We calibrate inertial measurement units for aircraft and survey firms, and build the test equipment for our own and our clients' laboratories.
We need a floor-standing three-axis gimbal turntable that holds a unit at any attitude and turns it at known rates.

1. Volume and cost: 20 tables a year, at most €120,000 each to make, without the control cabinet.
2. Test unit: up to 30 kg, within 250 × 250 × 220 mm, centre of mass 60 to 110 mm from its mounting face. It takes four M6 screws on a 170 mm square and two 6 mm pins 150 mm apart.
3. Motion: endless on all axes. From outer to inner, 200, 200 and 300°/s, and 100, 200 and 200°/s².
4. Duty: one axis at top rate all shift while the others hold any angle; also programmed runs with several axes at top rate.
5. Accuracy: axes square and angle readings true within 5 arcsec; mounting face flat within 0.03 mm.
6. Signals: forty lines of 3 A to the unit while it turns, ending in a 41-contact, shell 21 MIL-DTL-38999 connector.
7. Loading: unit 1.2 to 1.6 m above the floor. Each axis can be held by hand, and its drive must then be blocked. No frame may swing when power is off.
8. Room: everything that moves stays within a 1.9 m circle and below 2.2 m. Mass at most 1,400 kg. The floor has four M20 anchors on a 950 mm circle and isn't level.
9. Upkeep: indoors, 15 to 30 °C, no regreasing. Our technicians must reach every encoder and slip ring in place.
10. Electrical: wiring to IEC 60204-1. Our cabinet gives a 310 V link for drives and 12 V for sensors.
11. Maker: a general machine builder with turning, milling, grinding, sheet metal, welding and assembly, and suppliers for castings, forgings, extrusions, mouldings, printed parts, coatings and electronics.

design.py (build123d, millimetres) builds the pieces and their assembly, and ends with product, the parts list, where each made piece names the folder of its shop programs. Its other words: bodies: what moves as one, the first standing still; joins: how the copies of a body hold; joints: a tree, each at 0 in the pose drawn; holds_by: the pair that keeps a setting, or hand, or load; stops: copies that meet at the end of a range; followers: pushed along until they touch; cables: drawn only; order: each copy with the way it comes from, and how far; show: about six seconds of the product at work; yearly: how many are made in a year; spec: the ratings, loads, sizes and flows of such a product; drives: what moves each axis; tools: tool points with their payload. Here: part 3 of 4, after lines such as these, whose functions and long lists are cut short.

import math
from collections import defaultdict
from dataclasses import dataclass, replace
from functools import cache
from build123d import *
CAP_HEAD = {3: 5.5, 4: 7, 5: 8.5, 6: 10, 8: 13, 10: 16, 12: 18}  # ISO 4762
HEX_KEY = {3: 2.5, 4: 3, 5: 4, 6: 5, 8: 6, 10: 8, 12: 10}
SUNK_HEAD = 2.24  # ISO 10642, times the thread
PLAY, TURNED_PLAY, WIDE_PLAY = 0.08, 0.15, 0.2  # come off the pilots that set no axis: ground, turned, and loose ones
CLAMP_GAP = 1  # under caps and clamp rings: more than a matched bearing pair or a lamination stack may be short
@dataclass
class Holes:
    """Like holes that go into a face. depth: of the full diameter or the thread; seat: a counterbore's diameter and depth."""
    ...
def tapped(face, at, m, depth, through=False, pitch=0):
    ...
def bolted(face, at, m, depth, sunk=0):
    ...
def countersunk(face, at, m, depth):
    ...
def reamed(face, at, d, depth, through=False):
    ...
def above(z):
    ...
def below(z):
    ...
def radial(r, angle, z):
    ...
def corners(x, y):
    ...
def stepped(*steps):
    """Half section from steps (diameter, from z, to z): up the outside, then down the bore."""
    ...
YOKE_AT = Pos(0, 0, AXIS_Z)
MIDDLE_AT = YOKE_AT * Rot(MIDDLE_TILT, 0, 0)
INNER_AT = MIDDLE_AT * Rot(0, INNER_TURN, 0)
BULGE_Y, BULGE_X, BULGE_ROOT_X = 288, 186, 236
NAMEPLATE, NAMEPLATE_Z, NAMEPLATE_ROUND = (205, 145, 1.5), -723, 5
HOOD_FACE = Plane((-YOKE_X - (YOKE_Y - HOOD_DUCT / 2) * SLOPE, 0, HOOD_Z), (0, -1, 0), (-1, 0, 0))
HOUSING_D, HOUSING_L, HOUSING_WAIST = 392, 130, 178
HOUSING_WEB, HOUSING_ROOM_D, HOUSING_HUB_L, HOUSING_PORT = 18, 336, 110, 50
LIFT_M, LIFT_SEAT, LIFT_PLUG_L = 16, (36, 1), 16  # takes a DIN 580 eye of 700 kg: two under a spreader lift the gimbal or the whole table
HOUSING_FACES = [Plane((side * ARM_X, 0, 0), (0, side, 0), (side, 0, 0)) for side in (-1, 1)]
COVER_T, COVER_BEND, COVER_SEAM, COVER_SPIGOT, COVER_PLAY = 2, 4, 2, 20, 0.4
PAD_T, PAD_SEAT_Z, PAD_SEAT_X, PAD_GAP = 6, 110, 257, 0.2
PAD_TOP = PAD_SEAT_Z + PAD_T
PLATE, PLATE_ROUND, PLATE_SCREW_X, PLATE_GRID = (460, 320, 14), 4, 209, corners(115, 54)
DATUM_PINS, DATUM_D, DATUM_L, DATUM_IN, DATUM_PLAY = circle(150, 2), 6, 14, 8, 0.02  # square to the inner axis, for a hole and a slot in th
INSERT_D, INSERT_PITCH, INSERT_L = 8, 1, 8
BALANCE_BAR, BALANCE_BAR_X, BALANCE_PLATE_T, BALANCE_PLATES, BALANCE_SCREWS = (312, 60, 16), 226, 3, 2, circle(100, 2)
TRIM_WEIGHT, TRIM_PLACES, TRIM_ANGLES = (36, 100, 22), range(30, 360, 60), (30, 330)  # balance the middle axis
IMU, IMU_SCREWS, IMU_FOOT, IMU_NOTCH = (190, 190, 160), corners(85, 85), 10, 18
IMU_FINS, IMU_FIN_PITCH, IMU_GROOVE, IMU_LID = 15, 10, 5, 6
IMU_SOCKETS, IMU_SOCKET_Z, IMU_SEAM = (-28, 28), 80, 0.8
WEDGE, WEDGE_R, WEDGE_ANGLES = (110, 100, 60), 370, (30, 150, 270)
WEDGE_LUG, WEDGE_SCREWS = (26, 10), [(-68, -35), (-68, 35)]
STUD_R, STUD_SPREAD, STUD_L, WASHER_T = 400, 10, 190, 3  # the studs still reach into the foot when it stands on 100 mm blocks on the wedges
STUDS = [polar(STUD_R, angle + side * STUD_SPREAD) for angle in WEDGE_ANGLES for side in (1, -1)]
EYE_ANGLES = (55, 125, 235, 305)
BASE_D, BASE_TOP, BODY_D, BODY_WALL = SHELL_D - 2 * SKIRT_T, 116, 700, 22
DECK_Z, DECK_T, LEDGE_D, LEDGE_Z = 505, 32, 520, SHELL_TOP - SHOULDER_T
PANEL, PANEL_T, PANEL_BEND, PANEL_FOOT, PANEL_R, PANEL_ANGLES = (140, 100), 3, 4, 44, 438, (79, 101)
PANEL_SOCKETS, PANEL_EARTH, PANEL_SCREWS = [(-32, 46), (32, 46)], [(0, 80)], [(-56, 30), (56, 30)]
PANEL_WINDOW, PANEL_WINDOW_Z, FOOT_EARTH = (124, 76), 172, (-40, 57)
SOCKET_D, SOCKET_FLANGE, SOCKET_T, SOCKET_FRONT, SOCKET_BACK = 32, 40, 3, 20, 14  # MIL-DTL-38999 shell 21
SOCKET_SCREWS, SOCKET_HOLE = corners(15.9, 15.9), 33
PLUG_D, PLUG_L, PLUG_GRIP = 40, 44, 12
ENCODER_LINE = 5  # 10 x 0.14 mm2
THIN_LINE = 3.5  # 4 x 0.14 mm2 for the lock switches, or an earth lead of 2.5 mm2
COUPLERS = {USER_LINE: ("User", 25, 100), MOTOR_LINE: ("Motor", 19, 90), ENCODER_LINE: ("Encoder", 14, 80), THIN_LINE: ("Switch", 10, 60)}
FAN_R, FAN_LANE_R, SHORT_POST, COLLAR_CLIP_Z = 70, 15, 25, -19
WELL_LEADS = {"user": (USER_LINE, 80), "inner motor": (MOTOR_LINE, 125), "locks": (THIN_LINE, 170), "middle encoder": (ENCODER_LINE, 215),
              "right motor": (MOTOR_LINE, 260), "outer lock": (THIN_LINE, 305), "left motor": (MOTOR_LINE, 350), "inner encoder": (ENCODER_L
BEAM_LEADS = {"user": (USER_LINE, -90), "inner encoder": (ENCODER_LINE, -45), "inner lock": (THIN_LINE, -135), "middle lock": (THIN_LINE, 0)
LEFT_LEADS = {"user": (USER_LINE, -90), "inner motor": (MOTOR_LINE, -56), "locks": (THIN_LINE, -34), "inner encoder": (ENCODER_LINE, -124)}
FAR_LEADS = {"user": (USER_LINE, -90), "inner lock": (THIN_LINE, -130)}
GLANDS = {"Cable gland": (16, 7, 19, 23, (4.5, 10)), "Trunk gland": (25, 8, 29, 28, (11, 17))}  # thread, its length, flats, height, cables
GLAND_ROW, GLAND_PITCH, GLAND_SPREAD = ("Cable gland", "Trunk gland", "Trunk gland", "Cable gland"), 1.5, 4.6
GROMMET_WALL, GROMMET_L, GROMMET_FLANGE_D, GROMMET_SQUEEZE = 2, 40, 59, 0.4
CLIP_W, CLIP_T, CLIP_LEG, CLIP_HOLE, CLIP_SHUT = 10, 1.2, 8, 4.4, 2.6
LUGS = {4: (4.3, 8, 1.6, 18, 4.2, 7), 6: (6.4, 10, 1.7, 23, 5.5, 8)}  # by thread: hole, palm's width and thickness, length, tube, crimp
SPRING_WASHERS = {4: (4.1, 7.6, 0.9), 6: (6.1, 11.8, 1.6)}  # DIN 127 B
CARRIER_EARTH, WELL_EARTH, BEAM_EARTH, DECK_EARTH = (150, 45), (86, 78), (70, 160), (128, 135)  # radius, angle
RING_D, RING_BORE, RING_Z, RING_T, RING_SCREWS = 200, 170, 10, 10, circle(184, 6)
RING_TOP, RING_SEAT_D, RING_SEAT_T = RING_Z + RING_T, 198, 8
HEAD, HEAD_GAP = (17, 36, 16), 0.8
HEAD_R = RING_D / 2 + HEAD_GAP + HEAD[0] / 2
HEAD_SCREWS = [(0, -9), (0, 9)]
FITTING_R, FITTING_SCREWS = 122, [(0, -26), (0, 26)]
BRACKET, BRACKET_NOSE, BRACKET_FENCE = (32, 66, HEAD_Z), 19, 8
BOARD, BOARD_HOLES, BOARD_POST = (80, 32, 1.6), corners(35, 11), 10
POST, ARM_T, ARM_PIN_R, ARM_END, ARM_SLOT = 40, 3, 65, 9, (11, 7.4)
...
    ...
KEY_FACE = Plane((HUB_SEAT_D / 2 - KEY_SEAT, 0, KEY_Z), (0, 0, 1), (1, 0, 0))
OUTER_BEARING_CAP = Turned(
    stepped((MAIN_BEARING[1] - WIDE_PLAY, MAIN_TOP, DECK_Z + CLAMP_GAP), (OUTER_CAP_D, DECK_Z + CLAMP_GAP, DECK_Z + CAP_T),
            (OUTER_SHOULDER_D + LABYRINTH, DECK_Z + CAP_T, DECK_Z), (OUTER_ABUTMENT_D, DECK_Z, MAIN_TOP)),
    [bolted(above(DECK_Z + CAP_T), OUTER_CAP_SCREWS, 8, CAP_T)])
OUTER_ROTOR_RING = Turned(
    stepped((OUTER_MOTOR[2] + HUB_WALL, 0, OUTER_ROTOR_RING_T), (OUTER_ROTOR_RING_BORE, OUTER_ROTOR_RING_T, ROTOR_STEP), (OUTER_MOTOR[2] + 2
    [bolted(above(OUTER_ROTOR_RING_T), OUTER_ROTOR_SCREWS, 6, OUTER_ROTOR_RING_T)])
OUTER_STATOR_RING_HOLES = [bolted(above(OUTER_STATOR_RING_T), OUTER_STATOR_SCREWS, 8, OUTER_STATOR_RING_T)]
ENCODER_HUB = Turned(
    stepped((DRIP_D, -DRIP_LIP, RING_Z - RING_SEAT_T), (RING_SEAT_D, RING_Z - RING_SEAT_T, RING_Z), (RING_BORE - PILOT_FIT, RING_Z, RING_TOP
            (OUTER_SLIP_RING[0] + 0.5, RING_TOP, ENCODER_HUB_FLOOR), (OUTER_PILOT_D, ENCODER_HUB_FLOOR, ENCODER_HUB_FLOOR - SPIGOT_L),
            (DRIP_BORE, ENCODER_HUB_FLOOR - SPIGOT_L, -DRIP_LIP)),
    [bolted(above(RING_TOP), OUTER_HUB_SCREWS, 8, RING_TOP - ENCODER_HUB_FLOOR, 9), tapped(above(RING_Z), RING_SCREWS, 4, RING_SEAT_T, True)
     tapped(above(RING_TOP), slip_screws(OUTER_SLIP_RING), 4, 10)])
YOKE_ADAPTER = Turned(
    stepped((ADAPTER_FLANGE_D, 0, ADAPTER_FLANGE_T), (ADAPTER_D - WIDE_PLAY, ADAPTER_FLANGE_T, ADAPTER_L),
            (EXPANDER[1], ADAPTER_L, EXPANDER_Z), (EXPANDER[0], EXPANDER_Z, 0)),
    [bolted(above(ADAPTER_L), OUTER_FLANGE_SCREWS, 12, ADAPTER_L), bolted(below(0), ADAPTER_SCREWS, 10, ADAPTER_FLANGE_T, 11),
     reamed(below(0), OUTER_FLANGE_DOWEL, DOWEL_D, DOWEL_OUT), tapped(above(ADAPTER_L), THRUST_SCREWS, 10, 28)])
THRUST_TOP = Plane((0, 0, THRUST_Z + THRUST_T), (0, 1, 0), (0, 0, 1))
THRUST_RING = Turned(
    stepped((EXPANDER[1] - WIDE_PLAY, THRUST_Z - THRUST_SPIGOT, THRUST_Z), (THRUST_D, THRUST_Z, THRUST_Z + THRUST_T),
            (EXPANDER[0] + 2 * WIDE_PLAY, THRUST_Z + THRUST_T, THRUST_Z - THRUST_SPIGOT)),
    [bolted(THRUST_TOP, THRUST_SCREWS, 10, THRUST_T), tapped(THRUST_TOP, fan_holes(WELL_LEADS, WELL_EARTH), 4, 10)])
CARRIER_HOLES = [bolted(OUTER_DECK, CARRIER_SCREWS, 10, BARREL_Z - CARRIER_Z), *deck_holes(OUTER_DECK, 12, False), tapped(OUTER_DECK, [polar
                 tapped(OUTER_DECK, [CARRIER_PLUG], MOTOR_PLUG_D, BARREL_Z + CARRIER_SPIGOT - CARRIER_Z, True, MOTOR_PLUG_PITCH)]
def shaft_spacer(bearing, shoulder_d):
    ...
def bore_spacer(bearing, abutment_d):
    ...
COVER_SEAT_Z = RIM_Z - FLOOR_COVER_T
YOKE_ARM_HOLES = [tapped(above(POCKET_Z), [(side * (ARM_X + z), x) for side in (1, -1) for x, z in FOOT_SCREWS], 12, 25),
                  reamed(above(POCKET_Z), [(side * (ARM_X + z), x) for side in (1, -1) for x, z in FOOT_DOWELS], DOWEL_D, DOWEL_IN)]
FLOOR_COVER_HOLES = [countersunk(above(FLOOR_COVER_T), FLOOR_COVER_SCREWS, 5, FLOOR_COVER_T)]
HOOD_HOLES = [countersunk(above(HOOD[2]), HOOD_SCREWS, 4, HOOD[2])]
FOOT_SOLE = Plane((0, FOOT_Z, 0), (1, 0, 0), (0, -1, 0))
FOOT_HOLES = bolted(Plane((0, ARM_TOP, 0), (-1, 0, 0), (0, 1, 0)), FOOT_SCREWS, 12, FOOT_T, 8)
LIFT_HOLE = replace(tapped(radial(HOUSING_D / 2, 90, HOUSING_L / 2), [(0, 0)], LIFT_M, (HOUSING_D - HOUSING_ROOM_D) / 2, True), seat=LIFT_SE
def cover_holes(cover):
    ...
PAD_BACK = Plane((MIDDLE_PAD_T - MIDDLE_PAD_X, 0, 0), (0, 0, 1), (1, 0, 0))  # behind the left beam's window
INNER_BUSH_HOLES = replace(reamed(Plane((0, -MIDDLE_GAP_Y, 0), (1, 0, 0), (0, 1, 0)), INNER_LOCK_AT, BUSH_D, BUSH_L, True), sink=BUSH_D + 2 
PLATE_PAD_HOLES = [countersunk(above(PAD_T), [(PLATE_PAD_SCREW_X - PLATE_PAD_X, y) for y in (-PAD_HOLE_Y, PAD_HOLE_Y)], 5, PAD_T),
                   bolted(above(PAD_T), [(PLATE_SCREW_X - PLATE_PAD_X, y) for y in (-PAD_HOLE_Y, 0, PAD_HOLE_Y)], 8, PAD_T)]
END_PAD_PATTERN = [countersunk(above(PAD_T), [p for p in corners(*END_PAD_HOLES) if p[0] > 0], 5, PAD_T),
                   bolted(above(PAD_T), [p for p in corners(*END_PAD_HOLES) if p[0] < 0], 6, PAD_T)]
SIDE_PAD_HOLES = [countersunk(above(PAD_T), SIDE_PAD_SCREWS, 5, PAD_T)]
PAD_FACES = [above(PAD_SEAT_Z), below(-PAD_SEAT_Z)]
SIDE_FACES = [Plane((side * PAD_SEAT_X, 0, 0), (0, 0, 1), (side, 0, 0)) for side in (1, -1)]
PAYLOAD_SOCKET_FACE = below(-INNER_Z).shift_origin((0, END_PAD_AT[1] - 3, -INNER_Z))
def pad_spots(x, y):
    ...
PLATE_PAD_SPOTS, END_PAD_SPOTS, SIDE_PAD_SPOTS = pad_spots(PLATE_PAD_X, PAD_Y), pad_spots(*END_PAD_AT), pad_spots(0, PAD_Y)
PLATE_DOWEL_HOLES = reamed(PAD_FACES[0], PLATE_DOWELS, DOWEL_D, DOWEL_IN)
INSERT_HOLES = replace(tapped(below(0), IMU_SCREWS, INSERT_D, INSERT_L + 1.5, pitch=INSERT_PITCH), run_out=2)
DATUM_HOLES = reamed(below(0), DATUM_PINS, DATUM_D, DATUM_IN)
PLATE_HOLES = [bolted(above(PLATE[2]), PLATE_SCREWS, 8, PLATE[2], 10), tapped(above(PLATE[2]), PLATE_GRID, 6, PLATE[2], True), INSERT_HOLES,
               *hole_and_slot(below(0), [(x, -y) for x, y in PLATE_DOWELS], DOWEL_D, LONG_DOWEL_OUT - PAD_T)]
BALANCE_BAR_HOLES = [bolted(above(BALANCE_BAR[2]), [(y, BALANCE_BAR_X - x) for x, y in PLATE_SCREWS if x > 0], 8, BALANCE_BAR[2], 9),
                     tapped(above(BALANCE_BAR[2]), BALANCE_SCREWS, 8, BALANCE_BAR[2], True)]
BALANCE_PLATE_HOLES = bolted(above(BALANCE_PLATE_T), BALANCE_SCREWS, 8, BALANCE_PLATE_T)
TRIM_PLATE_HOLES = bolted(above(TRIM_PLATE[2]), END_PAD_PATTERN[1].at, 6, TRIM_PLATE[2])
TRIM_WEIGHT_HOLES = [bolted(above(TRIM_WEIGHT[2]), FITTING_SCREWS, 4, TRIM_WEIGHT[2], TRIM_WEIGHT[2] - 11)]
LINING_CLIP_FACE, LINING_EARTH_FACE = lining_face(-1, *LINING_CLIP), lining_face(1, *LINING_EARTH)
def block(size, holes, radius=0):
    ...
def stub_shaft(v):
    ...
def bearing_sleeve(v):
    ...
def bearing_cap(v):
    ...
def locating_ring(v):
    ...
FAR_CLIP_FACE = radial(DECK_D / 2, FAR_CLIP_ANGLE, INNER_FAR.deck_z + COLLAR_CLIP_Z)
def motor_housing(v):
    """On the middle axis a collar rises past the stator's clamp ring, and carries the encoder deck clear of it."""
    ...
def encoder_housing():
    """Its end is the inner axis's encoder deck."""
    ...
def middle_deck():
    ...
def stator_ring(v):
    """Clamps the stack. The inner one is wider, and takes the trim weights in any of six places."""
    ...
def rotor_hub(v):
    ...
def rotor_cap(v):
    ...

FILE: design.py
def make_middle_shaft_spacer():
    return turned(shaft_spacer(MIDDLE.bearing, MIDDLE.shoulder_d))


def make_middle_bore_spacer():
    return turned(bore_spacer(MIDDLE.bearing, MIDDLE.abutment_d))


def make_middle_locating_ring():
    return locating_ring(MIDDLE)


def make_middle_bearing_cap():
    return turned(bearing_cap(MIDDLE))


def make_middle_motor_housing():
    return turned(motor_housing(MIDDLE))


def make_middle_stator_ring():
    return turned(stator_ring(MIDDLE))


def make_middle_deck():
    return turned(middle_deck())


def make_middle_rotor_hub():
    return turned(rotor_hub(MIDDLE))


def make_middle_rotor_cap():
    return turned(rotor_cap(MIDDLE))


def make_inner_shaft():
    return turned(stub_shaft(INNER))


def make_inner_bearing_sleeve():
    return turned(bearing_sleeve(INNER))


def make_inner_shaft_spacer():
    return turned(shaft_spacer(INNER.bearing, INNER.shoulder_d))


def make_inner_bore_spacer():
    return turned(bore_spacer(INNER.bearing, INNER.abutment_d))


def make_inner_locating_ring():
    return locating_ring(INNER)


def make_inner_bearing_cap():
    return turned(bearing_cap(INNER))


def make_inner_motor_housing():
    return turned(motor_housing(INNER))


def make_inner_stator_ring():
    return turned(stator_ring(INNER))


def make_inner_rotor_hub():
    return turned(rotor_hub(INNER))


def make_inner_encoder_hub():
    return turned(rotor_hub(INNER_FAR))


def make_inner_rotor_cap():
    return turned(rotor_cap(INNER))


def make_encoder_housing():
    """In steel, to balance the motor at the other end."""
    return turned(encoder_housing())


BRACKET_HOLES = [bolted(above(BRACKET[2]), FITTING_SCREWS, 4, BRACKET[2]),
                 tapped(above(BRACKET[2]), [(HEAD_R - FITTING_R, y) for _, y in HEAD_SCREWS], 3, BRACKET[2], True)]
BRACKET_BACK = BRACKET[0] - BRACKET_NOSE
FENCE = (FITTING_R + BRACKET_BACK - HEAD_R - HEAD[0] / 2, HEAD[1])  # the head's back lies against it
ARM_PIN_X, ARM_HALF = ARM_PIN_R - FITTING_R, FITTING_SCREWS[1][1] + ARM_END
ARM_OUTLINE = [(ARM_END, -ARM_HALF), (ARM_END, ARM_HALF), (-ARM_END, ARM_HALF), (ARM_PIN_X - ARM_END, ARM_END), (ARM_PIN_X - ARM_END, -ARM_END), (-ARM_END, -ARM_HALF)]
ARM_HOLES = bolted(above(ARM_T), FITTING_SCREWS, 4, ARM_T)


def make_read_head_bracket():
    with BuildPart() as bracket:
        extrude(oblongs(Plane.XY, BRACKET, [(BRACKET_BACK - BRACKET[0] / 2, 0)]), BRACKET[2])
        extrude(oblongs(above(BRACKET[2]), FENCE, [(BRACKET_BACK - FENCE[0] / 2, 0)]), BRACKET_FENCE)
        cut(*BRACKET_HOLES)
    return bracket.part


def make_slip_ring_arm():
    """A screw's head on the slip ring's tab lies loose in the slot, so that the ring's own bearings take no side load."""
    with BuildPart() as arm:
        extrude(outline(Plane.XY, ARM_OUTLINE, radius=PLATE_ROUND), ARM_T)
        with BuildSketch():
            with Locations((ARM_PIN_X, 0)):
                SlotOverall(*ARM_SLOT)
        extrude(amount=ARM_T, mode=Mode.SUBTRACT)
        cut(ARM_HOLES)
    return arm.part


def make_junction_board():
    return block(BOARD, [Holes(above(BOARD[2]), BOARD_HOLES, 3.2, BOARD[2])])


# ================================================================ stow locks
DETENT_FACE = Plane((DETENT_X, -LOCK_W / 2, LOCK_AXIS), (1, 0, 0), (0, -1, 0))
LOCK_TAIL = Plane((-LOCK_L, 0, LOCK_AXIS), (0, 1, 0), (-1, 0, 0))
LOCK_GUIDE_HOLES = [countersunk(above(LOCK_FOOT[2]), LOCK_SCREWS, 6, LOCK_FOOT[2]),
                    tapped(below(0), [(SENSOR_X, 0)], 8, LOCK_AXIS - 4, True, 1),
                    tapped(DETENT_FACE, [(0, 0)], 4, (LOCK_W - BOLT_D) / 2 + 1, True),
                    reamed(Plane.YZ, [(0, LOCK_AXIS)], BOLT_D, LOCK_L, True)]
BOLT_R = (BOLT_D - BOLT_PLAY) / 2
DETENT_GROOVES = (DETENT_X, DETENT_X - BOLT_TRAVEL)
LOCK_BOLT = Turned([(0, -BOLT_L), (BOLT_R, -BOLT_L), (BOLT_R, -BOLT_NOSE), (BOLT_R - 1, 0), (0, 0)],
                   [tapped(radial(BOLT_R, 0, HANDLE_X), [(0, 0)], 6, 2 * BOLT_R, True)])
LOCK_BUSH = Turned(stepped((BUSH_D + BUSH_PRESS, -BUSH_L, 0), (BOLT_D + BUSH_PLAY, 0, -BUSH_L)))


def make_lock_guide():
    with BuildPart() as guide:
        extrude(oblongs(Plane.XY, (LOCK_L, LOCK_W), [(-LOCK_L / 2, 0)]), LOCK_H)
        extrude(oblongs(Plane.XY, LOCK_FOOT, [(-LOCK_L / 2, 0)]), LOCK_FOOT[2])
        chamfer(guide.edges().filter_by(Axis.Z).group_by(SortBy.LENGTH)[0], LOCK_FOOT_CORNER)
        with BuildSketch(Plane.XZ):
            with Locations((HANDLE_X + BOLT_TRAVEL / 2, LOCK_AXIS)):
                SlotOverall(*HANDLE_SLOT)
        extrude(amount=-LOCK_W / 2, mode=Mode.SUBTRACT)
        seat(LOCK_TAIL, *SENSOR_ROOM)
        cut(*LOCK_GUIDE_HOLES)
    return guide.part


def make_lock_bolt():
    with BuildPart() as bolt:
        add(turned(LOCK_BOLT))
        with Locations(*[(0, 0, z) for z in DETENT_GROOVES]):
            Torus(BOLT_D / 2 - DETENT_STROKE + DETENT_GROOVE, DETENT_GROOVE, mode=Mode.SUBTRACT)
    return bolt.part


def make_lock_bush():
    return turned(LOCK_BUSH)


# ================================================================ bought parts
def screw(standard, m, length):
    head, key = CAP_HEAD[m] / 2, HEX_KEY[m]
    crown = {"ISO4762": [(m / 2, 0), (head, 0), (head, 0.9 * m), (0.9 * head, m)],
             "ISO7380": [(m / 2, 0), (0.95 * m, 0), (0.95 * m, 0.08 * m), (0.75 * m, 0.35 * m), (0.42 * m, 0.55 * m)],
             "ISO10642": [(m / 2, (1 - SUNK_HEAD) * m / 2), (SUNK_HEAD * m / 2, 0)]}[standard]
    with BuildPart() as part:
        revolve(outline(Plane.XZ, [(0, -length), (0.4 * m, -length), (m / 2, 0.1 * m - length), *crown, (0, crown[-1][1])]), Axis.Z)
        extrude(hexagon(above(crown[-1][1]), key if standard == "ISO4762" else 0.8 * key), -0.45 * m, mode=Mode.SUBTRACT)
    return part.part


def revolved(*steps):
    with BuildPart() as part:
        revolve(outline(Plane.XZ, chamfered(stepped(*steps))), Axis.Z)
    return part.part


def dowel(d, length):
    return revolved((d, 0, length), (0, length, 0))


def make_thread_insert():
    with BuildPart() as insert:
        extrude(discs(Plane.XY, INSERT_D, bore=6), -INSERT_L)
    return insert.part


def make_lifting_plug():
    with BuildPart() as plug:
        add(revolved((LIFT_M, -LIFT_PLUG_L, 0), (0, 0, -LIFT_PLUG_L)))
        extrude(hexagon(Plane.XY, LIFT_M / 2), -0.4 * LIFT_M, mode=Mode.SUBTRACT)
    return plug.part


def make_stud():
    return revolved((16, -STUD_L, 0), (0, 0, -STUD_L))


def make_stud_washer():
    return revolved((30, 0, WASHER_T), (17, WASHER_T, 0))


def hexagon_nut(m, flats, high, flange=0):
    with BuildPart() as nut:
        extrude(hexagon(Plane.XY, flats), high)
        if flange:
            Cylinder(flange / 2, 1.1, align=BOTTOM)
        Hole(m / 2)
    return nut.part

def make_lifting_eye():
    with BuildPart() as eye:  # DIN 580 M20
        revolve(outline(Plane.XZ, [(0, -30), (8.5, -30), (10, -28.5), (10, 0), (20, 0), (20, 6), (4.5, 14), (0, 14)]), Axis.Z)
        with Locations(Location((0, 0, 35), (90, 0, 0))):
            Torus(28, 8)
    return eye.part


def make_levelling_wedge():
    length, width, high = WEDGE
    with BuildPart() as wedge:
        Box(*WEDGE, align=BOTTOM)
        slide = [(-length / 2, 0.35 * high), (length / 2, 0.25 * high), (length / 2, 0.75 * high), (-length / 2, 0.65 * high)]
        for side in (1, -1):
            extrude(outline(Plane.XZ.offset(side * width / 2), slide), 4, both=True, mode=Mode.SUBTRACT)
        extrude(hexagon(radial(length / 2, 0, high / 2), 19), 14)
        extrude(oblongs(Plane.XY, (WEDGE_LUG[0], width), [(-(length + WEDGE_LUG[0]) / 2, 0)]), WEDGE_LUG[1])
        cut(WEDGE_HOLES)
    return wedge.part


def make_key():
    with BuildPart() as key:
        with BuildSketch():
            SlotOverall(KEY[2], KEY[0])
        extrude(amount=KEY[1])
    return key.part


def race(bearing):
    """Radius of the balls' circle and of a ball."""
    return (bearing[0] + bearing[1]) / 4, (bearing[1] - bearing[0]) / 7


def outer_ring(bearing):
    pitch, ball = race(bearing)
    with BuildPart() as ring:
        add(revolved((bearing[1], 0, bearing[2]), (2 * pitch + 1.2 * ball, bearing[2], 0)))
        with Locations((0, 0, bearing[2] / 2)):
            Torus(pitch, ball + 0.15, mode=Mode.SUBTRACT)
    return ring.part


def inner_ring(bearing):
    # the row of balls is drawn as one ring
    pitch, ball = race(bearing)
    with BuildPart() as ring:
        add(revolved((2 * pitch - 1.2 * ball, 0, bearing[2]), (bearing[0], bearing[2], 0)))
        with Locations((0, 0, bearing[2] / 2)):
            Torus(pitch, ball)
    return ring.part


def locknut(nut, lock_screw=False):
    thread, _, outside, high, wide, deep = nut
    with BuildPart() as part:
        add(revolved((outside - 10, 0, 3), (outside, 3, high), (thread, high, 0)))
        with PolarLocations(outside / 2, 4):
            Box(2 * deep, wide, 2 * high, mode=Mode.SUBTRACT)
        if lock_screw:
            mouth = radial(outside / 2, 45, high - 5)
            extrude(discs(mouth, 6), -1, mode=Mode.SUBTRACT)
            extrude(hexagon(mouth, 3), -4, mode=Mode.SUBTRACT)
    return part.part


def tab_washer(washer):
    """Its inner tab lies in the shaft's slot; one outer tab is bent into a slot of the nut."""
    bore, ring, outside, t, wide, deep = washer
    rise, tab = (outside - ring) / 2 * math.tan(math.radians(25)), 0.75 * wide
    with BuildPart() as part:
        extrude(discs(Plane.XY, ring, bore=bore + 2 * WIDE_PLAY), t)
        extrude(oblongs(Plane.XY, (2 * deep, wide), [(bore / 2, 0)]), t)
        root = [(ring / 2 + 0.1, t), (ring / 2 - 2, t), (ring / 2 - 2, 0)]
        extrude(outline(Plane.XZ, [*root, (ring / 2 + t, 0), (ring / 2 + t, t + 8), (ring / 2 + 0.1, t + 8)]), tab / 2, both=True)
        spare = extrude(outline(Plane.XZ, [*root, (ring / 2, 0), (outside / 2 - 0.2, rise), (outside / 2 - 0.2, rise + t)]), tab / 2, both=True, mode=Mode.PRIVATE)
        add([spare.rotate(Axis.Z, 360 * k / 19) for k in range(1, 19)])
    return part.part


def make_expansion_sleeve():
    # two cone rings, one pushed into the other, drawn as one
    bore, outside, high = EXPANDER
    with BuildPart() as sleeve:
        revolve(outline(Plane.XZ, [(bore / 2 + 1, 0), (outside / 2, 0), (outside / 2, high - 3), (outside / 2 - 1.5, high - 3), (outside / 2 - 1, high),
                                   (bore / 2, high), (bore / 2, 3), (bore / 2 + 1.5, 3)]), Axis.Z)
    return sleeve.part


def coil_slots(motor):
    with BuildSketch() as slots:
        with PolarLocations((motor[0] + motor[1]) / 4 - 2, MOTOR_SLOTS):
            Rectangle((motor[0] - motor[1]) / 2 - 12, motor[1] / 14)
    return slots.sketch


def stator(motor):
    with BuildPart() as stack:
        extrude(discs(Plane.XY, motor[0] - TURNED_PLAY, bore=motor[1] + AIR_GAP), motor[3])
        extrude(coil_slots(motor), motor[3], mode=Mode.SUBTRACT)
    return stack.part


def winding(motor):
    with BuildPart() as copper:
        extrude(coil_slots(motor), motor[3])
        extrude(discs(Plane.XY, motor[0] - 2 * WINDING_RIM, bore=motor[1] + 4), -END_TURNS[0])
        extrude(discs(above(motor[3]), motor[0] - 2 * WINDING_RIM, bore=motor[1] + 4), END_TURNS[1])
    return copper.part


def rotor(motor):
    with BuildPart() as ring:
        extrude(discs(Plane.XY, motor[1] - AIR_GAP, bore=motor[2]), motor[3])
        with PolarLocations(motor[1] / 2, MOTOR_POLES):
            Box(9, 3, 2 * motor[3], mode=Mode.SUBTRACT)  # between the magnets
    return ring.part


def make_motor_connector():
    with BuildPart() as plug:  # the angled socket and its cable plug are drawn as one
        Cylinder(MOTOR_PLUG_D / 2, MOTOR_PLUG_THREAD, align=TOP)
        extrude(hexagon(Plane.XY, 22), 4)
        Cylinder(9, MOTOR_PLUG_HIGH + 9, align=BOTTOM)
        extrude(discs(Plane.XZ, 16, [(0, MOTOR_PLUG_HIGH)]), MOTOR_PLUG_LONG)
        extrude(discs(Plane.XZ.offset(12), 21, [(0, MOTOR_PLUG_HIGH)]), 16)
    return plug.part


RING_HOLES = bolted(above(RING_T), RING_SCREWS, 4, RING_T)
HEAD_HOLES = bolted(above(HEAD[2]), HEAD_SCREWS, 3, HEAD[2])
SOCKET_HOLES = bolted(above(SOCKET_T), SOCKET_SCREWS, 3, SOCKET_T)
IMU_HOLES = bolted(above(IMU_FOOT), IMU_SCREWS, 6, IMU_FOOT)
IMU_SOCKET_FACES = [Plane((x, -IMU[1] / 2, IMU_SOCKET_Z), (1, 0, 0), (0, -1, 0)) for x in IMU_SOCKETS]
TAB_TOP = POST - SLIP_TAB_GAP - RING_TOP


def make_encoder_ring():
    return turned(Turned(stepped((RING_D, 0, RING_T), (RING_BORE, RING_T, 0)), [RING_HOLES]))


def make_read_head():
    return block(HEAD, [HEAD_HOLES], 1)


def slip_holes(slip_ring):
    return bolted(above(SLIP_FLANGE_T), slip_screws(slip_ring), 4, SLIP_FLANGE_T)


def slip_ring_body(slip_ring):
    """The brush housing: it lies in the hollow shaft and turns with it."""
    d, length, flange = slip_ring
    return turned(Turned(stepped((d, -length, 0), (flange, 0, SLIP_FLANGE_T), (d / 2 + 0.1, SLIP_FLANGE_T, -SLIP_FLANGE_T),
                                 (d / 2 + 5, -SLIP_FLANGE_T, 10 - length), (0, 10 - length, -length)), [slip_holes(slip_ring)]))


def slip_ring_spindle(slip_ring):
    (d, length, _), neck = slip_ring, SLIP_FLANGE_T + 0.1
    with BuildPart() as spindle:
        add(revolved((d / 2 + 4, 11 - length, -neck), (d / 2, -neck, neck), (d, neck, SLIP_END - RING_TOP), (0, SLIP_END - RING_TOP, 11 - length)))
        extrude(oblongs(above(TAB_TOP), (SLIP_TAB[0], ARM_PIN_R), [(0, (ARM_PIN_R + SLIP_TAB[0]) / 2)]), -SLIP_TAB[1])
        cut(tapped(above(TAB_TOP), [(0, ARM_PIN_R)], 4, SLIP_TAB[1], True))
    return spindle.part


def standoff(m, length):
    with BuildPart() as post:
        extrude(hexagon(Plane.XY, CAP_HEAD[m]), length)
        Cylinder(m / 2, 2 * m, align=TOP)
        extrude(discs(above(length), m), -2 * m, mode=Mode.SUBTRACT)
    return post.part


def make_socket():
    with BuildPart() as socket:
        extrude(oblongs(Plane.XY, (SOCKET_FLANGE, SOCKET_FLANGE), radius=3), SOCKET_T)
        add(revolved((SOCKET_D, -SOCKET_BACK, SOCKET_FRONT), (SOCKET_D - 4, SOCKET_FRONT, 8), (0, 8, -SOCKET_BACK)))
        extrude(oblongs(above(SOCKET_FRONT), (3, 2), [(0, SOCKET_D / 2 - 2)]), -12, mode=Mode.SUBTRACT)  # keyway
        cut(SOCKET_HOLES)
    return socket.part


def make_plug():
    return revolved((PLUG_D, 0, 22), (24, 22, PLUG_L), (0, PLUG_L, PLUG_GRIP), (SOCKET_D, PLUG_GRIP, 0))


def make_earth_terminal():
    with BuildPart() as terminal:
        add(revolved((6, -12, 8), (16, 8, 18), (0, 18, -12)))
        extrude(hexagon(Plane.XY, 13), 5)
    return terminal.part


def lug(m):
    hole, wide, t, length, tube, crimp = LUGS[m]
    end = length - wide / 2
    with BuildPart() as part:
        extrude(discs(Plane.XY, wide), t)
        extrude(outline(Plane.XY, [(0, -wide / 2), (wide / 2, -wide / 2), (end - crimp + 1, -tube / 4), (end - crimp + 1, tube / 4), (wide / 2, wide / 2), (0, wide / 2)]), t)
        extrude(discs(Plane.YZ.offset(end), tube, [(0, tube / 2 + 0.1)]), -crimp)
        Hole(hole / 2)
    return part.part


def spring_washer(m):
    bore, outside, t = SPRING_WASHERS[m]
    with BuildPart() as washer:
        extrude(discs(Plane.XY, outside, bore=bore), t)
        extrude(oblongs(Plane.XY, (outside, 0.5), [(outside / 2, 0)]), t, mode=Mode.SUBTRACT)
    return washer.part


def p_clip(d):
    x, _, z = clip_centre(d)
    leg, shut = CLIP_W / 2 - x, CLIP_SHUT - 2 * CLIP_T
    with BuildPart() as clip:
        with BuildSketch(Plane.XZ):
            with Locations((x + leg / 2, CLIP_SHUT / 2)):
                Rectangle(leg, CLIP_SHUT)
            with Locations((x, z)):
                Circle(z)
                Circle(d / 2, mode=Mode.SUBTRACT)
            with Locations((x + leg / 2, CLIP_SHUT / 2)):
                Rectangle(leg, shut, mode=Mode.SUBTRACT)
        extrude(amount=CLIP_W / 2, both=True)
        fillet(clip.edges().filter_by(Axis.Z).group_by(Axis.X)[-1], 0.4 * CLIP_W)
        Hole(CLIP_HOLE / 2)
    return clip.part


def cable_gland(name):
    d, length, flats, high, (_, widest) = GLANDS[name]
    with BuildPart() as gland:  # body, seal and dome nut are drawn as one
        add(revolved((d, -length, 7), (flats - 1, 7, high), (0, high, -length)))
        extrude(hexagon(Plane.XY, flats), 5.5)
        extrude(hexagon(above(6.5), flats), 8)
        Hole(widest / 2 + WIDE_PLAY)
    return gland.part


def coupler(line):
    """A clip holds it at the origin, by the half that is on the slip ring's lead."""
    _, d, length = COUPLERS[line]
    start, ring, end, tail = -length / 4, length / 4, 3 * length / 4, length / 10
    # plug and socket are drawn mated, as one
    return revolved((line + 3, start, start + tail), (d, start + tail, ring - 2), (d - 3, ring - 2, ring), (d + 2, ring, ring + 2 * tail),
                    (d, ring + 2 * tail, end - tail), (line + 3, end - tail, end), (0, end, start))


def make_grommet():
    return revolved((HOUSING_PORT + GROMMET_SQUEEZE, -GROMMET_L, 0), (GROMMET_FLANGE_D, 0, GROMMET_WALL), (HOUSING_PORT - 2 * GROMMET_WALL, GROMMET_WALL, -GROMMET_L))


def make_lock_switch():
    return revolved((8, -SENSOR_L, 0), (0, 0, -SENSOR_L))


def make_detent_body():
    with BuildPart() as body:
        Cylinder(2, DETENT_L, align=TOP)
        Cylinder(DETENT_BALL / 2 + 0.05, 0.6 * DETENT_L, align=TOP, mode=Mode.SUBTRACT)
        extrude(oblongs(above(-DETENT_L), (8, 0.6)), 0.7, mode=Mode.SUBTRACT)
    return body.part


def make_detent_ball():
    with BuildPart() as ball:
        with Locations((0, 0, DETENT_STROKE - DETENT_BALL / 2)):
            Sphere(DETENT_BALL / 2)
    return ball.part


def make_imu():
    """The unit under test."""
    fins = [(k - (IMU_FINS - 1) / 2) * IMU_FIN_PITCH for k in range(IMU_FINS)]
    grooves = [p for u in fins for side in (1, -1) for p in ((u, side * (IMU[1] - IMU_GROOVE) / 2), (side * (IMU[0] - IMU_GROOVE) / 2, u))]
    with BuildPart() as imu:
        extrude(oblongs(Plane.XY, IMU, radius=PLATE_ROUND), IMU[2])
        extrude(oblongs(above(IMU_FOOT), (IMU_GROOVE, IMU_GROOVE), grooves), IMU[2] - IMU_FOOT - IMU_LID, mode=Mode.SUBTRACT)
        extrude(oblongs(above(IMU_FOOT), (2 * IMU_NOTCH, 2 * IMU_NOTCH), corners(IMU[0] / 2, IMU[1] / 2), 7), IMU[2], mode=Mode.SUBTRACT)
        for face in IMU_SOCKET_FACES:
            extrude(oblongs(face, (SOCKET_FLANGE, SOCKET_FLANGE)), -IMU_GROOVE)
            extrude(discs(face, SOCKET_D), SOCKET_FRONT)
            extrude(discs(face, CAP_HEAD[3], SOCKET_SCREWS), 2)
        with BuildSketch(above(IMU[2] - IMU_LID)):  # seam under the lid
            Rectangle(*IMU[:2])
            Rectangle(IMU[0] - 2 * IMU_SEAM, IMU[1] - 2 * IMU_SEAM, mode=Mode.SUBTRACT)
        extrude(amount=-IMU_SEAM, mode=Mode.SUBTRACT)
        with BuildSketch():  # for the datum pins
            with Locations(DATUM_PINS[0]):
                Circle((DATUM_D + DATUM_PLAY) / 2)
            with Locations(DATUM_PINS[1]):
                SlotOverall(DATUM_D + 2, DATUM_D + DATUM_PLAY)
        extrude(amount=DATUM_L - DATUM_IN + 1, mode=Mode.SUBTRACT)
        cut(IMU_HOLES)
    return imu.part


# ================================================================ where each copy sits, in the order of assembly
PLACES, BODIES, JOINS, SCREWS, MOTORS = defaultdict(list), defaultdict(list), [], {}, {}
FLIP = Rot(180, 0, 0)


def up(z):
    return Pos(0, 0, z)


def axis_of(at, way=(0, 0, 1)):
    return [round(v, 6) for v in (at * Pos(way)).position - at.position]


def point(at, *xyz):
    return (at * Pos(*xyz)).position


def name_copy(piece, body, at):
    PLACES[piece].append(at)
    BODIES[body].append(f"{piece}-{len(PLACES[piece])}")
    return BODIES[body][-1]


def fit(steps, piece, body, *places, way=(0, 0, 1), travel=450):
    """Copies go in along their own z, or along way; those that come from one side share a step."""
    names, sides = [name_copy(piece, body, at) for at in places], defaultdict(list)
    for name, at in zip(names, places):
        sides[tuple(axis_of(at, way))].append(name)
    steps += [{"put": group, "from": list(side), "travel": travel} for side, group in sides.items()]
    return names


def fit_unit(steps, parts, at, way=(0, 0, 1)):
    names = [name_copy(piece, body, at) for piece, body in parts]
    steps.append({"put": names, "from": axis_of(at, way), "travel": 450})
    return names


def fit_group(steps, name, group, way, travel=600):
    steps += [{"group": name, "steps": group}, {"put": ["@" + name], "from": list(way), "travel": travel}]


def by_way_of(steps, inside, at, *moves):
    """Steps inside a frame; the moves lead on from there to the open."""
    for step in inside:
        if "put" in step:
            first = step.get("path") or [[round(v * step["travel"], 4) for v in step["from"]]]
            step = {"put": step["put"], "path": [*first, *(axis_of(at, move) for move in moves)]}
        steps.append(step)


def fasten(steps, body, places, holes, m, length, standard="ISO4762", name=None):
    name = name or f"{ {'ISO4762': 'Screw', 'ISO10642': 'Sunk screw', 'ISO7380': 'Button screw'}[standard]} M{m}x{length}"
    SCREWS[name] = standard, m, length
    return fit(steps, name, body, *[at * hole for at in places for hole in holes.places], travel=length + 20)


def pin(steps, body, into, at, holes, piece="Dowel"):
    # m6 in H7 is only a light press, and is drawn at the nominal size
    JOINS.extend([name, into, "press"] for name in fit(steps, piece, body, *[at * hole * up(-holes.depth) for hole in holes.places], travel=30))


def fit_bearing(steps, size, fixed, moving, at, way=(0, 0, 1)):
    # its seats, k5 on the shaft and H6 in the bore, are drawn at the nominal size
    fit_unit(steps, [(f"{size} bearing outer ring", fixed), (f"{size} bearing inner ring", moving)], at, way)


def fit_locknut(steps, size, body, at, washer):
    if washer:
        fit(steps, f"{size} tab washer", body, at)
    fit(steps, f"{size} locknut", body, at * up(washer[3] if washer else 0))


def fit_bearing_pair(steps, size, width, fixed, moving, at, washer=None):
    """A matched pair, back to back, on spacers that are ground to one length: the nut gives it its preload. at lies on the shaft's shoulder."""
    fit_bearing(steps, size, fixed, moving, at)
    fit(steps, f"{size} shaft spacer", moving, at * up(width))
    fit(steps, f"{size} bore spacer", fixed, at * up(width))
    fit_bearing(steps, size, fixed, moving, at * up(width + SPACER_L))
    fit_locknut(steps, size, moving, at * up(2 * width + SPACER_L), washer)


def one_screw(z):
    return Holes(above(z), [(0, 0)], 0, 0)


def fit_clip(steps, body, d, spot):
    fit(steps, f"P-clip {d}", body, spot, travel=20)
    fasten(steps, body, [spot], one_screw(CLIP_SHUT), 4, 8)


def coupler_at(spot, line, way):
    return spot * Pos(clip_centre(COUPLERS[line][1])) * Rot(-90 * way, 0, 0)


def fit_coupler(steps, body, line, spot, way=1):
    (name, d, _), clipped = COUPLERS[line], []
    held = fit(clipped, f"{name} coupler", body, coupler_at(spot, line, way))
    JOINS.append([*held, *fit(clipped, f"P-clip {d}", body, spot, way=(0, -way, 0), travel=40), "clamp"])
    group = f"clipped {held[0].lower()}"
    steps += [{"group": group, "steps": clipped}, {"put": ["@" + group], "path": [axis_of(spot, (0, -50 * way, 0)), axis_of(spot, (0, 0, 40))]}]
    fasten(steps, body, [spot], one_screw(CLIP_SHUT), 4, 8)


def fit_fan(steps, body, at, leads, post):
    fit(steps, "Standoff" if post == POST else "Short standoff", body, *[at * fan_spot(*lead) for lead in leads.values()], travel=20)
    for line, angle in leads.values():
        fit_coupler(steps, body, line, at * fan_spot(line, angle, post))


def fit_collar(steps, body, at, v, leads):
    """Where the leads of a slip ring's spindle end."""
    fit_earth(steps, body, 4, at * up(v.deck_z) * DECK_LUG)
    for line, angle in leads.values():
        fit_coupler(steps, body, line, at * collar_face(v, line, angle).location, -1)


def fit_earth(steps, body, m, *spots):
    """A lug on bare metal, under a screw that holds nothing else."""
    palm = LUGS[m][2]
    fit(steps, f"Earth lug M{m}", body, *spots, travel=20)
    fit(steps, f"Spring washer M{m}", body, *[spot * up(palm) for spot in spots], travel=20)
    fasten(steps, body, spots, one_screw(palm + SPRING_WASHERS[m][2]), m, 2 * m)


def fit_encoder(steps, fixed, moving, deck, turning):
    """The ring is clocked true before its screws are tightened; each bracket is slid up until its head lies on a setting shim of HEAD_GAP."""
    ring, brackets, heads, board = turning * up(RING_Z), side_spots(deck, FITTING_R), side_spots(deck * up(BRACKET[2]), HEAD_R), deck * Pos(0, -FITTING_R)
    fit(steps, "Encoder ring", moving, ring)
    fasten(steps, moving, [ring], RING_HOLES, 4, 16)
    fit(steps, "Read head bracket", fixed, *brackets)
    fasten(steps, fixed, brackets, BRACKET_HOLES[0], 4, 16)
    fit(steps, "Read head", fixed, *heads)
    fasten(steps, fixed, heads, HEAD_HOLES, 3, 22)
    fit(steps, "Board standoff", fixed, *[board * Pos(x, y) for x, y in BOARD_HOLES])
    fit(steps, "Junction board", fixed, board * up(BOARD_POST))
    fasten(steps, fixed, [board], Holes(above(BOARD_POST + BOARD[2]), BOARD_HOLES, 3, 0), 3, 6)


def fit_slip_ring(steps, size, slip_ring, fixed, moving, deck, turning):
    flange, arm = turning * up(RING_TOP), deck * Rot(0, 0, 90) * Pos(FITTING_R, 0)
    fit_unit(steps, [(f"{size} slip ring body", moving)], flange).append(name_copy(f"{size} slip ring spindle", fixed, deck * up(RING_TOP)))
    fasten(steps, moving, [flange], slip_holes(slip_ring), 4, 12)
    fasten(steps, fixed, [deck * Pos(0, ARM_PIN_R, RING_TOP)], one_screw(TAB_TOP), 4, SLIP_TAB[1])
    fit(steps, "Standoff", fixed, *[arm * Pos(x, y) for x, y in FITTING_SCREWS])
    fit(steps, "Slip ring arm", fixed, arm * up(POST))
    fasten(steps, fixed, [arm * up(POST)], ARM_HOLES, 4, 8)


def fit_shaft(steps, v, moving, at):
    fit(steps, f"{v.name} shaft", moving, at)
    fasten(steps, moving, [at], Holes(above(v.flange_t), v.flange_screws, v.flange_m, 0), v.flange_m, 5 * round(2 * v.flange_t / 5))


def fit_drive(steps, v, fixed, moving, at, turning, motor, located):
    """Everything that goes over a stub shaft, from the sleeve to the rotor cap; gives the encoder deck's place on the fixed and on the turning side."""
    size, stack = v.name, at * up(v.stack_z)
    fit(steps, f"{size} bearing sleeve", fixed, at)
    fasten(steps, fixed, [at], bearing_sleeve(v).holes[0], 6, 16)
    if located:
        fit(steps, f"{size} locating ring", fixed, at * up(v.bearing_z - FLOAT))
    fit_bearing_pair(steps, size, v.bearing[2], fixed, moving, at * up(v.bearing_z))
    for z in (v.nut_z, v.nut_z + FLOAT) * located:
        fit(steps, f"{size} locating ring", fixed, at * up(z))
    cap = at * up(CLAMP_GAP * located)
    fit(steps, f"{size} bearing cap", fixed, cap)
    fasten(steps, fixed, [cap], bearing_cap(v).holes[0], 6, 16)
    if motor:
        wired = []
        fit(wired, f"{size} motor housing", fixed, at)
        fit(wired, "Motor connector", fixed, at * v.plug_at, travel=30)
        fit_group(steps, f"motor housing {len(PLACES['Motor connector'])}", wired, axis_of(at))
    else:
        fit(steps, "Encoder housing", fixed, at)
    fasten(steps, fixed, [at], Holes(above(v.face_z + MOTOR_BASE_T), v.housing_screws, 8, 0), 8, 40)
    pin(steps, moving, f"{size} shaft-{len(PLACES[f'{size} shaft'])}", turning, stub_shaft(v).holes[3])
    hub = fit(steps, f"{size} rotor hub" if motor else "Inner encoder hub", moving, turning)
    fasten(steps, moving, [turning], rotor_hub(v).holes[0], v.hub_m, 25)
    if motor:
        coils = fit_unit(steps, [(f"{size} stator", fixed), (f"{size} winding", fixed)], stack)
        magnets = fit(steps, f"{size} rotor", moving, stack)
        JOINS.append([*magnets, *hub, "glue"])
        MOTORS.setdefault(size, [coils[0], *magnets])
        fit(steps, f"{size} stator ring", fixed, at)
        fasten(steps, fixed, [at], stator_ring(v).holes[0], v.stator_m, 16)
    if v is MIDDLE:
        fit(steps, "Middle deck", fixed, at)
        fasten(steps, fixed, [at], middle_deck().holes[0], 4, 20)
    fit(steps, f"{size} rotor cap", moving, turning if motor else turning * up(v.deck_z - INNER.deck_z))
    fasten(steps, moving, [turning], rotor_cap(v).holes[0], 6, v.deck_rise + 23)
    return at * up(v.deck_z), turning * up(v.deck_z)


def fit_cover(steps, v, body, at):
    fit(steps, f"{v.name} cover", body, at)
    for holes in cover_holes(v.cover):
        fasten(steps, body, [at], holes, 5, 10, "ISO7380")


def fit_lock(steps, name, body, at):
    lock, bolt = [], at * up(LOCK_AXIS) * Plane.YZ.location
    fit(lock, "Lock guide", body, at)
    fit(lock, "Lock bolt", f"{name} bolt", bolt)
    fasten(lock, f"{name} bolt", [bolt], Holes(radial(HANDLE_L - HANDLE_IN, 0, HANDLE_X), [(0, 0)], 6, 0), 6, HANDLE_L, name="Lock handle")
    fit_unit(lock, [("Detent body", body), ("Detent ball", f"{name} ball")], at * DETENT_AT, (0, 0, -1))
    fit(lock, "Lock switch", body, at * SWITCH_AT, way=(0, 0, -1))
    fit(lock, "Switch nut", body, at * Pos(SENSOR_X, 0, -SENSOR_NUT[2]), way=(0, 0, -1))
    fit_group(steps, f"{name} lock", lock, axis_of(at), 60)
    fasten(steps, body, [at], LOCK_GUIDE_HOLES[0], 6, 16, "ISO10642")


def fit_sockets(steps, piece, body, places, length):
    fit(steps, piece, body, *places, travel=40)
    fasten(steps, body, places, SOCKET_HOLES, 3, length)


def facing_axis(r, angle):
    return Rot(0, 0, angle + 180) * Pos(-r, 0)


ORIGIN = Location()
DETENT_AT = DETENT_FACE.location * up((BOLT_D + BOLT_PLAY - LOCK_W) / 2) * FLIP
SWITCH_AT = Pos(SENSOR_X, 0, LOCK_AXIS - BOLT_D / 2 - SENSOR_GAP)
LEFT, RIGHT = (YOKE_AT * face.location for face in MIDDLE_FACES)
NEAR, BACK = (MIDDLE_AT * face.location for face in INNER_FACES)
HOUSINGS = [YOKE_AT * face.location for face in HOUSING_FACES]
IMU_AT = INNER_AT * below(PAD_TOP).location
PLUGS = [at * up(SOCKET_FRONT - PLUG_GRIP) for at in (INNER_AT * PAYLOAD_SOCKET_FACE.location, IMU_AT * IMU_SOCKET_FACES[1].location)]
WELL = up(SOLE_Z) * THRUST_TOP.location
BEAM = MIDDLE_AT * PAD_BACK.location
RIGHT_CLIP = collar_face(MIDDLE, *LEFT_LEADS["inner motor"]).location
LINING_SPOT, LINING_LUG = INNER_AT * LINING_CLIP_FACE.location * Rot(0, 0, -90), INNER_AT * LINING_EARTH_FACE.location
DECK_LUG = facing_axis(*DECK_EARTH) * Rot(0, 0, -90)
PANEL_LUGS = [face.location * Plane((*PANEL_EARTH[0], -PANEL_T), (0, -1, 0), (0, 0, -1)).location for face in PANEL_FACES]
FOOT_LUGS = [face.location * PANEL_FOOT_HOLES.face.location * Pos(*FOOT_EARTH, -PANEL_T) for face in PANEL_FACES]
CARRIER_LUG, WELL_LUG, BEAM_LUG = OUTER_DECK.location * facing_axis(*CARRIER_EARTH), WELL * facing_axis(*WELL_EARTH), BEAM * facing_axis(*BEAM_EARTH)


def pedestal_steps():
    steps, spindle, deck = [], [], OUTER_DECK.location
    fit(steps, "Pedestal", "pedestal", ORIGIN)
    JOINS.append([*fit(steps, "Lock bush", "pedestal", Pos(*OUTER_LOCK_AT, LEDGE_Z)), "Pedestal-1", "press"])
    fit(steps, "Lifting eye", "pedestal", *[Rot(0, 0, angle) * Pos(STUD_R, 0, BASE_TOP) * Rot(0, 0, 90) for angle in EYE_ANGLES])
    stack, clamps = below(OUTER_STACK_END).location, below(OUTER_STACK_Z).location
    coils = fit_unit(steps, [("Outer stator", "pedestal"), ("Outer winding", "pedestal")], stack)
    fit(steps, "Outer stator ring", "pedestal", clamps)
    fasten(steps, "pedestal", [clamps], OUTER_STATOR_RING_HOLES[0], 8, 35)
    fit(spindle, "Outer shaft", "yoke", ORIGIN)
    pin(spindle, "yoke", "Outer shaft-1", ORIGIN, OUTER_SHAFT.holes[1])
    fit(spindle, "Outer bearing cap", "pedestal", ORIGIN, way=(0, 0, -1))
    fit_bearing_pair(spindle, "Outer", MAIN_BEARING[2], "pedestal", "yoke", below(MAIN_TOP).location, MAIN_WASHER)
    fit(spindle, "Key", "yoke", KEY_FACE.location)
    fit_group(steps, "spindle", spindle, (0, 0, 1))
    fasten(steps, "pedestal", [ORIGIN], OUTER_BEARING_CAP.holes[0], 8, 25)
    hub = fit(steps, "Outer rotor hub", "yoke", ORIGIN, way=(0, 0, -1))
    fit_locknut(steps, "Hub", "yoke", clamps, HUB_WASHER)
    magnets = fit(steps, "Outer rotor", "yoke", stack)
    JOINS.append([*magnets, *hub, "glue"])
    MOTORS["Outer"] = [coils[0], *magnets]
    fit(steps, "Outer rotor ring", "yoke", clamps)
    fasten(steps, "yoke", [clamps], OUTER_ROTOR_RING.holes[0], 6, 25)
    for k in range(2):
        fit_bearing(steps, "Lower", "pedestal", "yoke", below(LOWER_TOP - k * LOWER_BEARING[2]).location)
    fit_locknut(steps, "Lower", "yoke", below(LOWER_Z).location, LOWER_WASHER)
    fit(steps, "Bearing carrier", "pedestal", ORIGIN, way=(0, 0, -1))
    fasten(steps, "pedestal", [ORIGIN], CARRIER_HOLES[0], 10, 40)
    fit(steps, "Motor connector", "pedestal", deck * Pos(*CARRIER_PLUG))
    fit(steps, "Encoder hub", "yoke", deck)
    fasten(steps, "yoke", [deck], ENCODER_HUB.holes[0], 8, 20)
    fit_encoder(steps, "pedestal", "yoke", deck, deck)
    fit_slip_ring(steps, "Outer", OUTER_SLIP_RING, "pedestal", "yoke", deck, deck)
    fit_earth(steps, "pedestal", 4, CARRIER_LUG)
    fit_earth(steps, "pedestal", 6, *FOOT_LUGS)
    for name, face in zip(GLAND_ROW, GLAND_FACES):
        fit(steps, name, "pedestal", face.location, travel=30)
    panels = [face.location for face in PANEL_FACES]
    fit(steps, "Connector panel", "pedestal", *panels)
    fasten(steps, "pedestal", panels, PANEL_FOOT_HOLES, 6, 12)
    for name, at in zip(("Panel socket", "Power socket"), panels):
        fit_sockets(steps, name, "pedestal", [at * Pos(x, y) for x, y in PANEL_SOCKETS], 6)
    fit(steps, "Earth terminal", "pedestal", *[at * Pos(*PANEL_EARTH[0]) for at in panels])
    fit(steps, "Earth lug M6", "pedestal", *PANEL_LUGS, travel=20)
    fit(steps, "Earth nut", "pedestal", *[spot * up(LUGS[6][2]) for spot in PANEL_LUGS], travel=20)
    return steps

def inner_frame_steps():
    steps, in_opening, pinned, body = [], [], [], "inner frame"
    fit(steps, "Inner frame", body, INNER_AT)
    for face in INNER_FACES:
        pin(steps, body, "Inner frame-1", INNER_AT, shaft_seat_holes(INNER, face)[1])
    for piece, faces, spots, holes in (("Side pad", SIDE_FACES, SIDE_PAD_SPOTS, SIDE_PAD_HOLES), ("Plate pad", PAD_FACES, PLATE_PAD_SPOTS, PLATE_PAD_HOLES),
                                       ("End pad", PAD_FACES, END_PAD_SPOTS, END_PAD_PATTERN)):
        pads = [INNER_AT * face.location * spot for face in faces for spot in spots]
        fit(steps, piece, body, *pads, travel=30)
        fasten(steps, body, pads, holes[0], 5, 16, "ISO10642")
    fit_sockets(steps, "Payload socket", body, [INNER_AT * PAYLOAD_SOCKET_FACE.location], 8)
    plate, bars = INNER_AT * up(PAD_TOP), [INNER_AT * below(-PAD_TOP).location * spot * Rot(0, 0, 90) for spot in pad_spots(BALANCE_BAR_X, 0)]
    fit_lock(steps, "inner", body, INNER_AT * INNER_LOCK_FACE.location)
    fit_coupler(in_opening, body, THIN_LINE, LINING_SPOT)
    fit_earth(in_opening, body, 4, LINING_LUG)
    by_way_of(steps, in_opening, INNER_AT, (0, 0, 300))
    pin(steps, body, "Inner frame-1", INNER_AT, PLATE_DOWEL_HOLES, "Long dowel")
    fit(pinned, "Payload plate", body, plate)
    fit(pinned, "Thread insert", body, *[plate * hole for hole in INSERT_HOLES.places], travel=20)
    pin(pinned, body, "Payload plate-1", plate, DATUM_HOLES, "Datum pin")
    fit_group(steps, "payload plate", pinned, axis_of(plate))
    fasten(steps, body, [plate], PLATE_HOLES[0], 8, 20)
    fit(steps, "Balance bar", body, *bars)
    fasten(steps, body, bars, BALANCE_BAR_HOLES[0], 8, 25)
    for k in range(BALANCE_PLATES):
        layer = [bar * up(BALANCE_BAR[2] + k * BALANCE_PLATE_T) for bar in bars]
        fit(steps, "Balance plate", body, *layer)
    fasten(steps, body, layer, BALANCE_PLATE_HOLES, 8, 20)
    trims = [INNER_AT * face.location * spot * up(PAD_T) for face in PAD_FACES for spot in END_PAD_SPOTS]
    fit(steps, "Trim plate", body, *trims)
    fasten(steps, body, trims, TRIM_PLATE_HOLES, 6, 16)
    return steps


def gimbal_steps():
    """Both frames with their drives and the arm housings, built on the bench."""
    steps, in_opening, in_beam, inner, middle = [], [], [], "inner frame", "middle frame"
    fit(steps, "Middle frame", middle, MIDDLE_AT)
    bushes = fit(in_opening, "Lock bush", middle, *[MIDDLE_AT * hole for hole in INNER_BUSH_HOLES.places], travel=40)
    JOINS.extend([bush, "Middle frame-1", "press"] for bush in bushes)
    by_way_of(steps, in_opening, MIDDLE_AT, (0, 0, 600))
    fit_lock(steps, "middle", middle, MIDDLE_AT * MIDDLE_LOCK_FACE.location)
    fit_earth(in_beam, middle, 4, BEAM_LUG)
    fit_fan(in_beam, middle, BEAM, BEAM_LEADS, SHORT_POST)
    by_way_of(steps, in_beam, MIDDLE_AT, (150, 0, 0), (0, 0, 600))
    fit_group(steps, "inner frame", inner_frame_steps(), axis_of(MIDDLE_AT))  # frames and housings lie on blocks until their bearings are in
    for face, at, v in zip(INNER_FACES, (NEAR, BACK), (INNER, INNER_FAR)):
        turning = INNER_AT * face.location
        fit_shaft(steps, v, inner, turning)
        deck = fit_drive(steps, v, middle, inner, at, turning, motor=at is NEAR, located=at is BACK)
        if at is NEAR:
            weights = side_spots(deck[0], FITTING_R, TRIM_ANGLES)
            fit(steps, "Trim weight", middle, *weights)
            fasten(steps, middle, weights, TRIM_WEIGHT_HOLES[0], 4, 20)
        else:
            fit_encoder(steps, middle, inner, *deck)
            fit_slip_ring(steps, "Inner", v.slip_ring, middle, inner, *deck)
            fit_collar(steps, middle, at, v, FAR_LEADS)
            fit_clip(steps, middle, ENCODER_LINE, at * FAR_CLIP_FACE.location)
        fit_cover(steps, INNER, middle, at * up(INNER.seat_z - COVER_SPIGOT + COVER_SEAM))
    for face, at, housing in zip(MIDDLE_FACES, (LEFT, RIGHT), HOUSINGS):
        turning = MIDDLE_AT * face.location
        pin(steps, middle, "Middle frame-1", MIDDLE_AT, shaft_seat_holes(MIDDLE, face)[1])
        fit_shaft(steps, MIDDLE, middle, turning)
        if at is LEFT:
            bushed = []
            fit(bushed, "Arm housing", "yoke", housing)
            JOINS.append([*fit(bushed, "Lock bush", "yoke", housing * Pos(0, LOCK_R) * FLIP), "Arm housing-1", "press"])
            fit_group(steps, "left housing", bushed, axis_of(housing))
        else:
            fit(steps, "Arm housing", "yoke", housing)
        grommet = fit(steps, "Grommet", "yoke", housing * FOOT_SOLE.location * Pos(0, HOUSING_L / 2), travel=60)
        JOINS.append([*grommet, f"Arm housing-{len(PLACES['Arm housing'])}", "press"])
        deck = fit_drive(steps, MIDDLE, "yoke", middle, at, turning, motor=True, located=at is RIGHT)
        if at is LEFT:
            fit_slip_ring(steps, "Middle", MIDDLE.slip_ring, "yoke", middle, *deck)
            fit_collar(steps, "yoke", at, MIDDLE, LEFT_LEADS)
        else:
            fit_encoder(steps, "yoke", middle, *deck)
            fit_clip(steps, "yoke", ENCODER_LINE, at * RIGHT_CLIP)
    return steps


def yoke_steps():
    steps, adapter = [], up(SOLE_Z)
    fit(steps, "Yoke", "yoke", YOKE_AT)
    fit(steps, "Yoke adapter", "yoke", adapter, way=(0, 0, -1))
    fasten(steps, "yoke", [adapter], YOKE_ADAPTER.holes[1], 10, 25)
    pin(steps, "yoke", "Yoke-1", YOKE_AT, YOKE_ARM_HOLES[1], "Long dowel")
    fit_lock(steps, "outer", "yoke", YOKE_AT * OUTER_LOCK_FACE.location)
    JOINS.append([*fit(steps, "Nameplate", "yoke", YOKE_AT * Pos(0, -BULGE_Y, NAMEPLATE_Z) * Rot(90, 0, 0)), "Yoke-1", "glue"])
    return steps


def loading_steps():
    steps, in_frame, on_frame, body, aside = [], [], [], "inner frame", (700, 0, 0)
    fit(in_frame, "IMU", body, IMU_AT, travel=20)
    fasten(in_frame, body, [IMU_AT], IMU_HOLES, 6, 16)
    fit(on_frame, "Plug", body, PLUGS[0], travel=30)
    fit(in_frame, "Plug", body, PLUGS[1], travel=30)
    by_way_of(steps, in_frame, IMU_AT, (0, 0, 244), aside)
    by_way_of(steps, on_frame, IMU_AT, aside)
    return steps


@cache
def order():
    # Every screw, standoff and plunger on the yoke and the frames is set with medium threadlocker, but for earth, cover and payload screws.
    # Screws take the torque of class 8.8, but for the three caps that clamp bearing rings: crosswise, with threadlocker, M8 to 7 N m and M6 to 3 N m.
    # The M12 of the housings' feet, whose heads bear on cast aluminium, take 45 N m; the stud nuts, which load the levelling wedges, take 30 N m.
    steps, in_well, on_well, cover, hood = [], [], [], YOKE_AT * up(COVER_SEAT_Z), YOKE_AT * HOOD_FACE.location
    fit(steps, "Floor plate", "pedestal", ORIGIN)  # it stands by itself; its four anchors belong to the foundation and are left out
    fit(steps, "Stud", "pedestal", *[Pos(x, y, STUD_L + 1) for x, y in STUDS])
    fit(steps, "Levelling wedge", "pedestal", *WEDGE_SPOTS)
    fasten(steps, "pedestal", WEDGE_SPOTS, WEDGE_HOLES, 10, 25)
    fit_group(steps, "pedestal", pedestal_steps(), (0, 0, 1))  # it stands on trestles while it is built
    fit(steps, "Stud washer", "pedestal", *[Pos(x, y, BASE_TOP) for x, y in STUDS])
    fit(steps, "Stud nut", "pedestal", *[Pos(x, y, BASE_TOP + WASHER_T) for x, y in STUDS])
    for side, half in zip(("Rear", "Front"), SHELL_HALVES):
        fit(steps, f"{side} shoulder", "pedestal", half, way=(0, 1, 0))
        fasten(steps, "pedestal", [half], SHOULDER_HOLES[0], 6, 20, "ISO10642", "Shoulder screw")
        fit(steps, f"{side} skirt", "pedestal", half, way=(0, 1, 0))
        for holes in SKIRT_HOLES:
            fasten(steps, "pedestal", [half], holes, 6, 12, "ISO7380")
    fit_group(steps, "yoke", yoke_steps(), (0, 0, 1))
    fasten(steps, "yoke", [up(SOLE_Z)], YOKE_ADAPTER.holes[0], 12, 70)
    fit(steps, "Expansion sleeve", "yoke", up(SOLE_Z + EXPANDER_Z))
    fit(steps, "Thrust ring", "yoke", up(SOLE_Z))
    fasten(steps, "yoke", [up(SOLE_Z)], THRUST_RING.holes[0], 10, 40)
    fit_earth(steps, "yoke", 4, WELL_LUG)
    fit(steps, "Fitting plate", "yoke", *[housing * FOOT_SOLE.location for housing in HOUSINGS], way=(0, 0, -1))
    fit_group(steps, "gimbal", gimbal_steps(), (0, 0, 1))
    fasten(steps, "yoke", HOUSINGS, FOOT_HOLES, 12, 35)
    fit(steps, "Lifting plug", "yoke", *[housing * LIFT_HOLE.places[0] for housing in HOUSINGS], travel=30)
    fit_fan(in_well, "yoke", WELL, WELL_LEADS, POST)
    by_way_of(steps, in_well, ORIGIN, (0, 0, 200), (0, 700, 0))
    fit(on_well, "Floor cover", "yoke", cover, travel=10)
    fasten(on_well, "yoke", [cover], FLOOR_COVER_HOLES[0], 5, 16, "ISO10642", "Floor cover screw")
    by_way_of(steps, on_well, ORIGIN, (0, 700, 0))
    for housing in HOUSINGS:
        fit_cover(steps, MIDDLE, "yoke", housing * up(HOUSING_L + COVER_SEAM))
    fit(steps, "Hood", "yoke", hood)
    fasten(steps, "yoke", [hood], HOOD_HOLES[0], 4, 20, "ISO10642", "Hood screw")
    return steps + loading_steps()


def copies(piece, shape=None):
    order()
    shape = shape or screw(*SCREWS[piece])
    return [at * shape for at in PLACES[piece]]


# ================================================================ cables
BEND = 3.2  # cable diameters
POWER, DATA, SENSOR, EARTH = "orange plastic", "black plastic", "grey plastic", "green-yellow plastic"  # IEC 60204-1: green only on earth leads
LINE_R, LINE_Z, HEAD_LOOP_Z = 160, 42, 56
BOARD_PLUG_Z = BOARD_POST + BOARD[2]
# Where each cable turns down into an arm housing's grommet: across, below the axis, and along it from the grommet's middle.
PORT_LANES = {"user": (0, -130, 0), "inner motor": (13, -140, 7), "locks": (12, -145, -10), "inner encoder": (-13, -142, 7), "left motor": (-12, -144, -10),
              "right motor": (-12, -144, -10), "middle encoder": (10, -142, 0)}
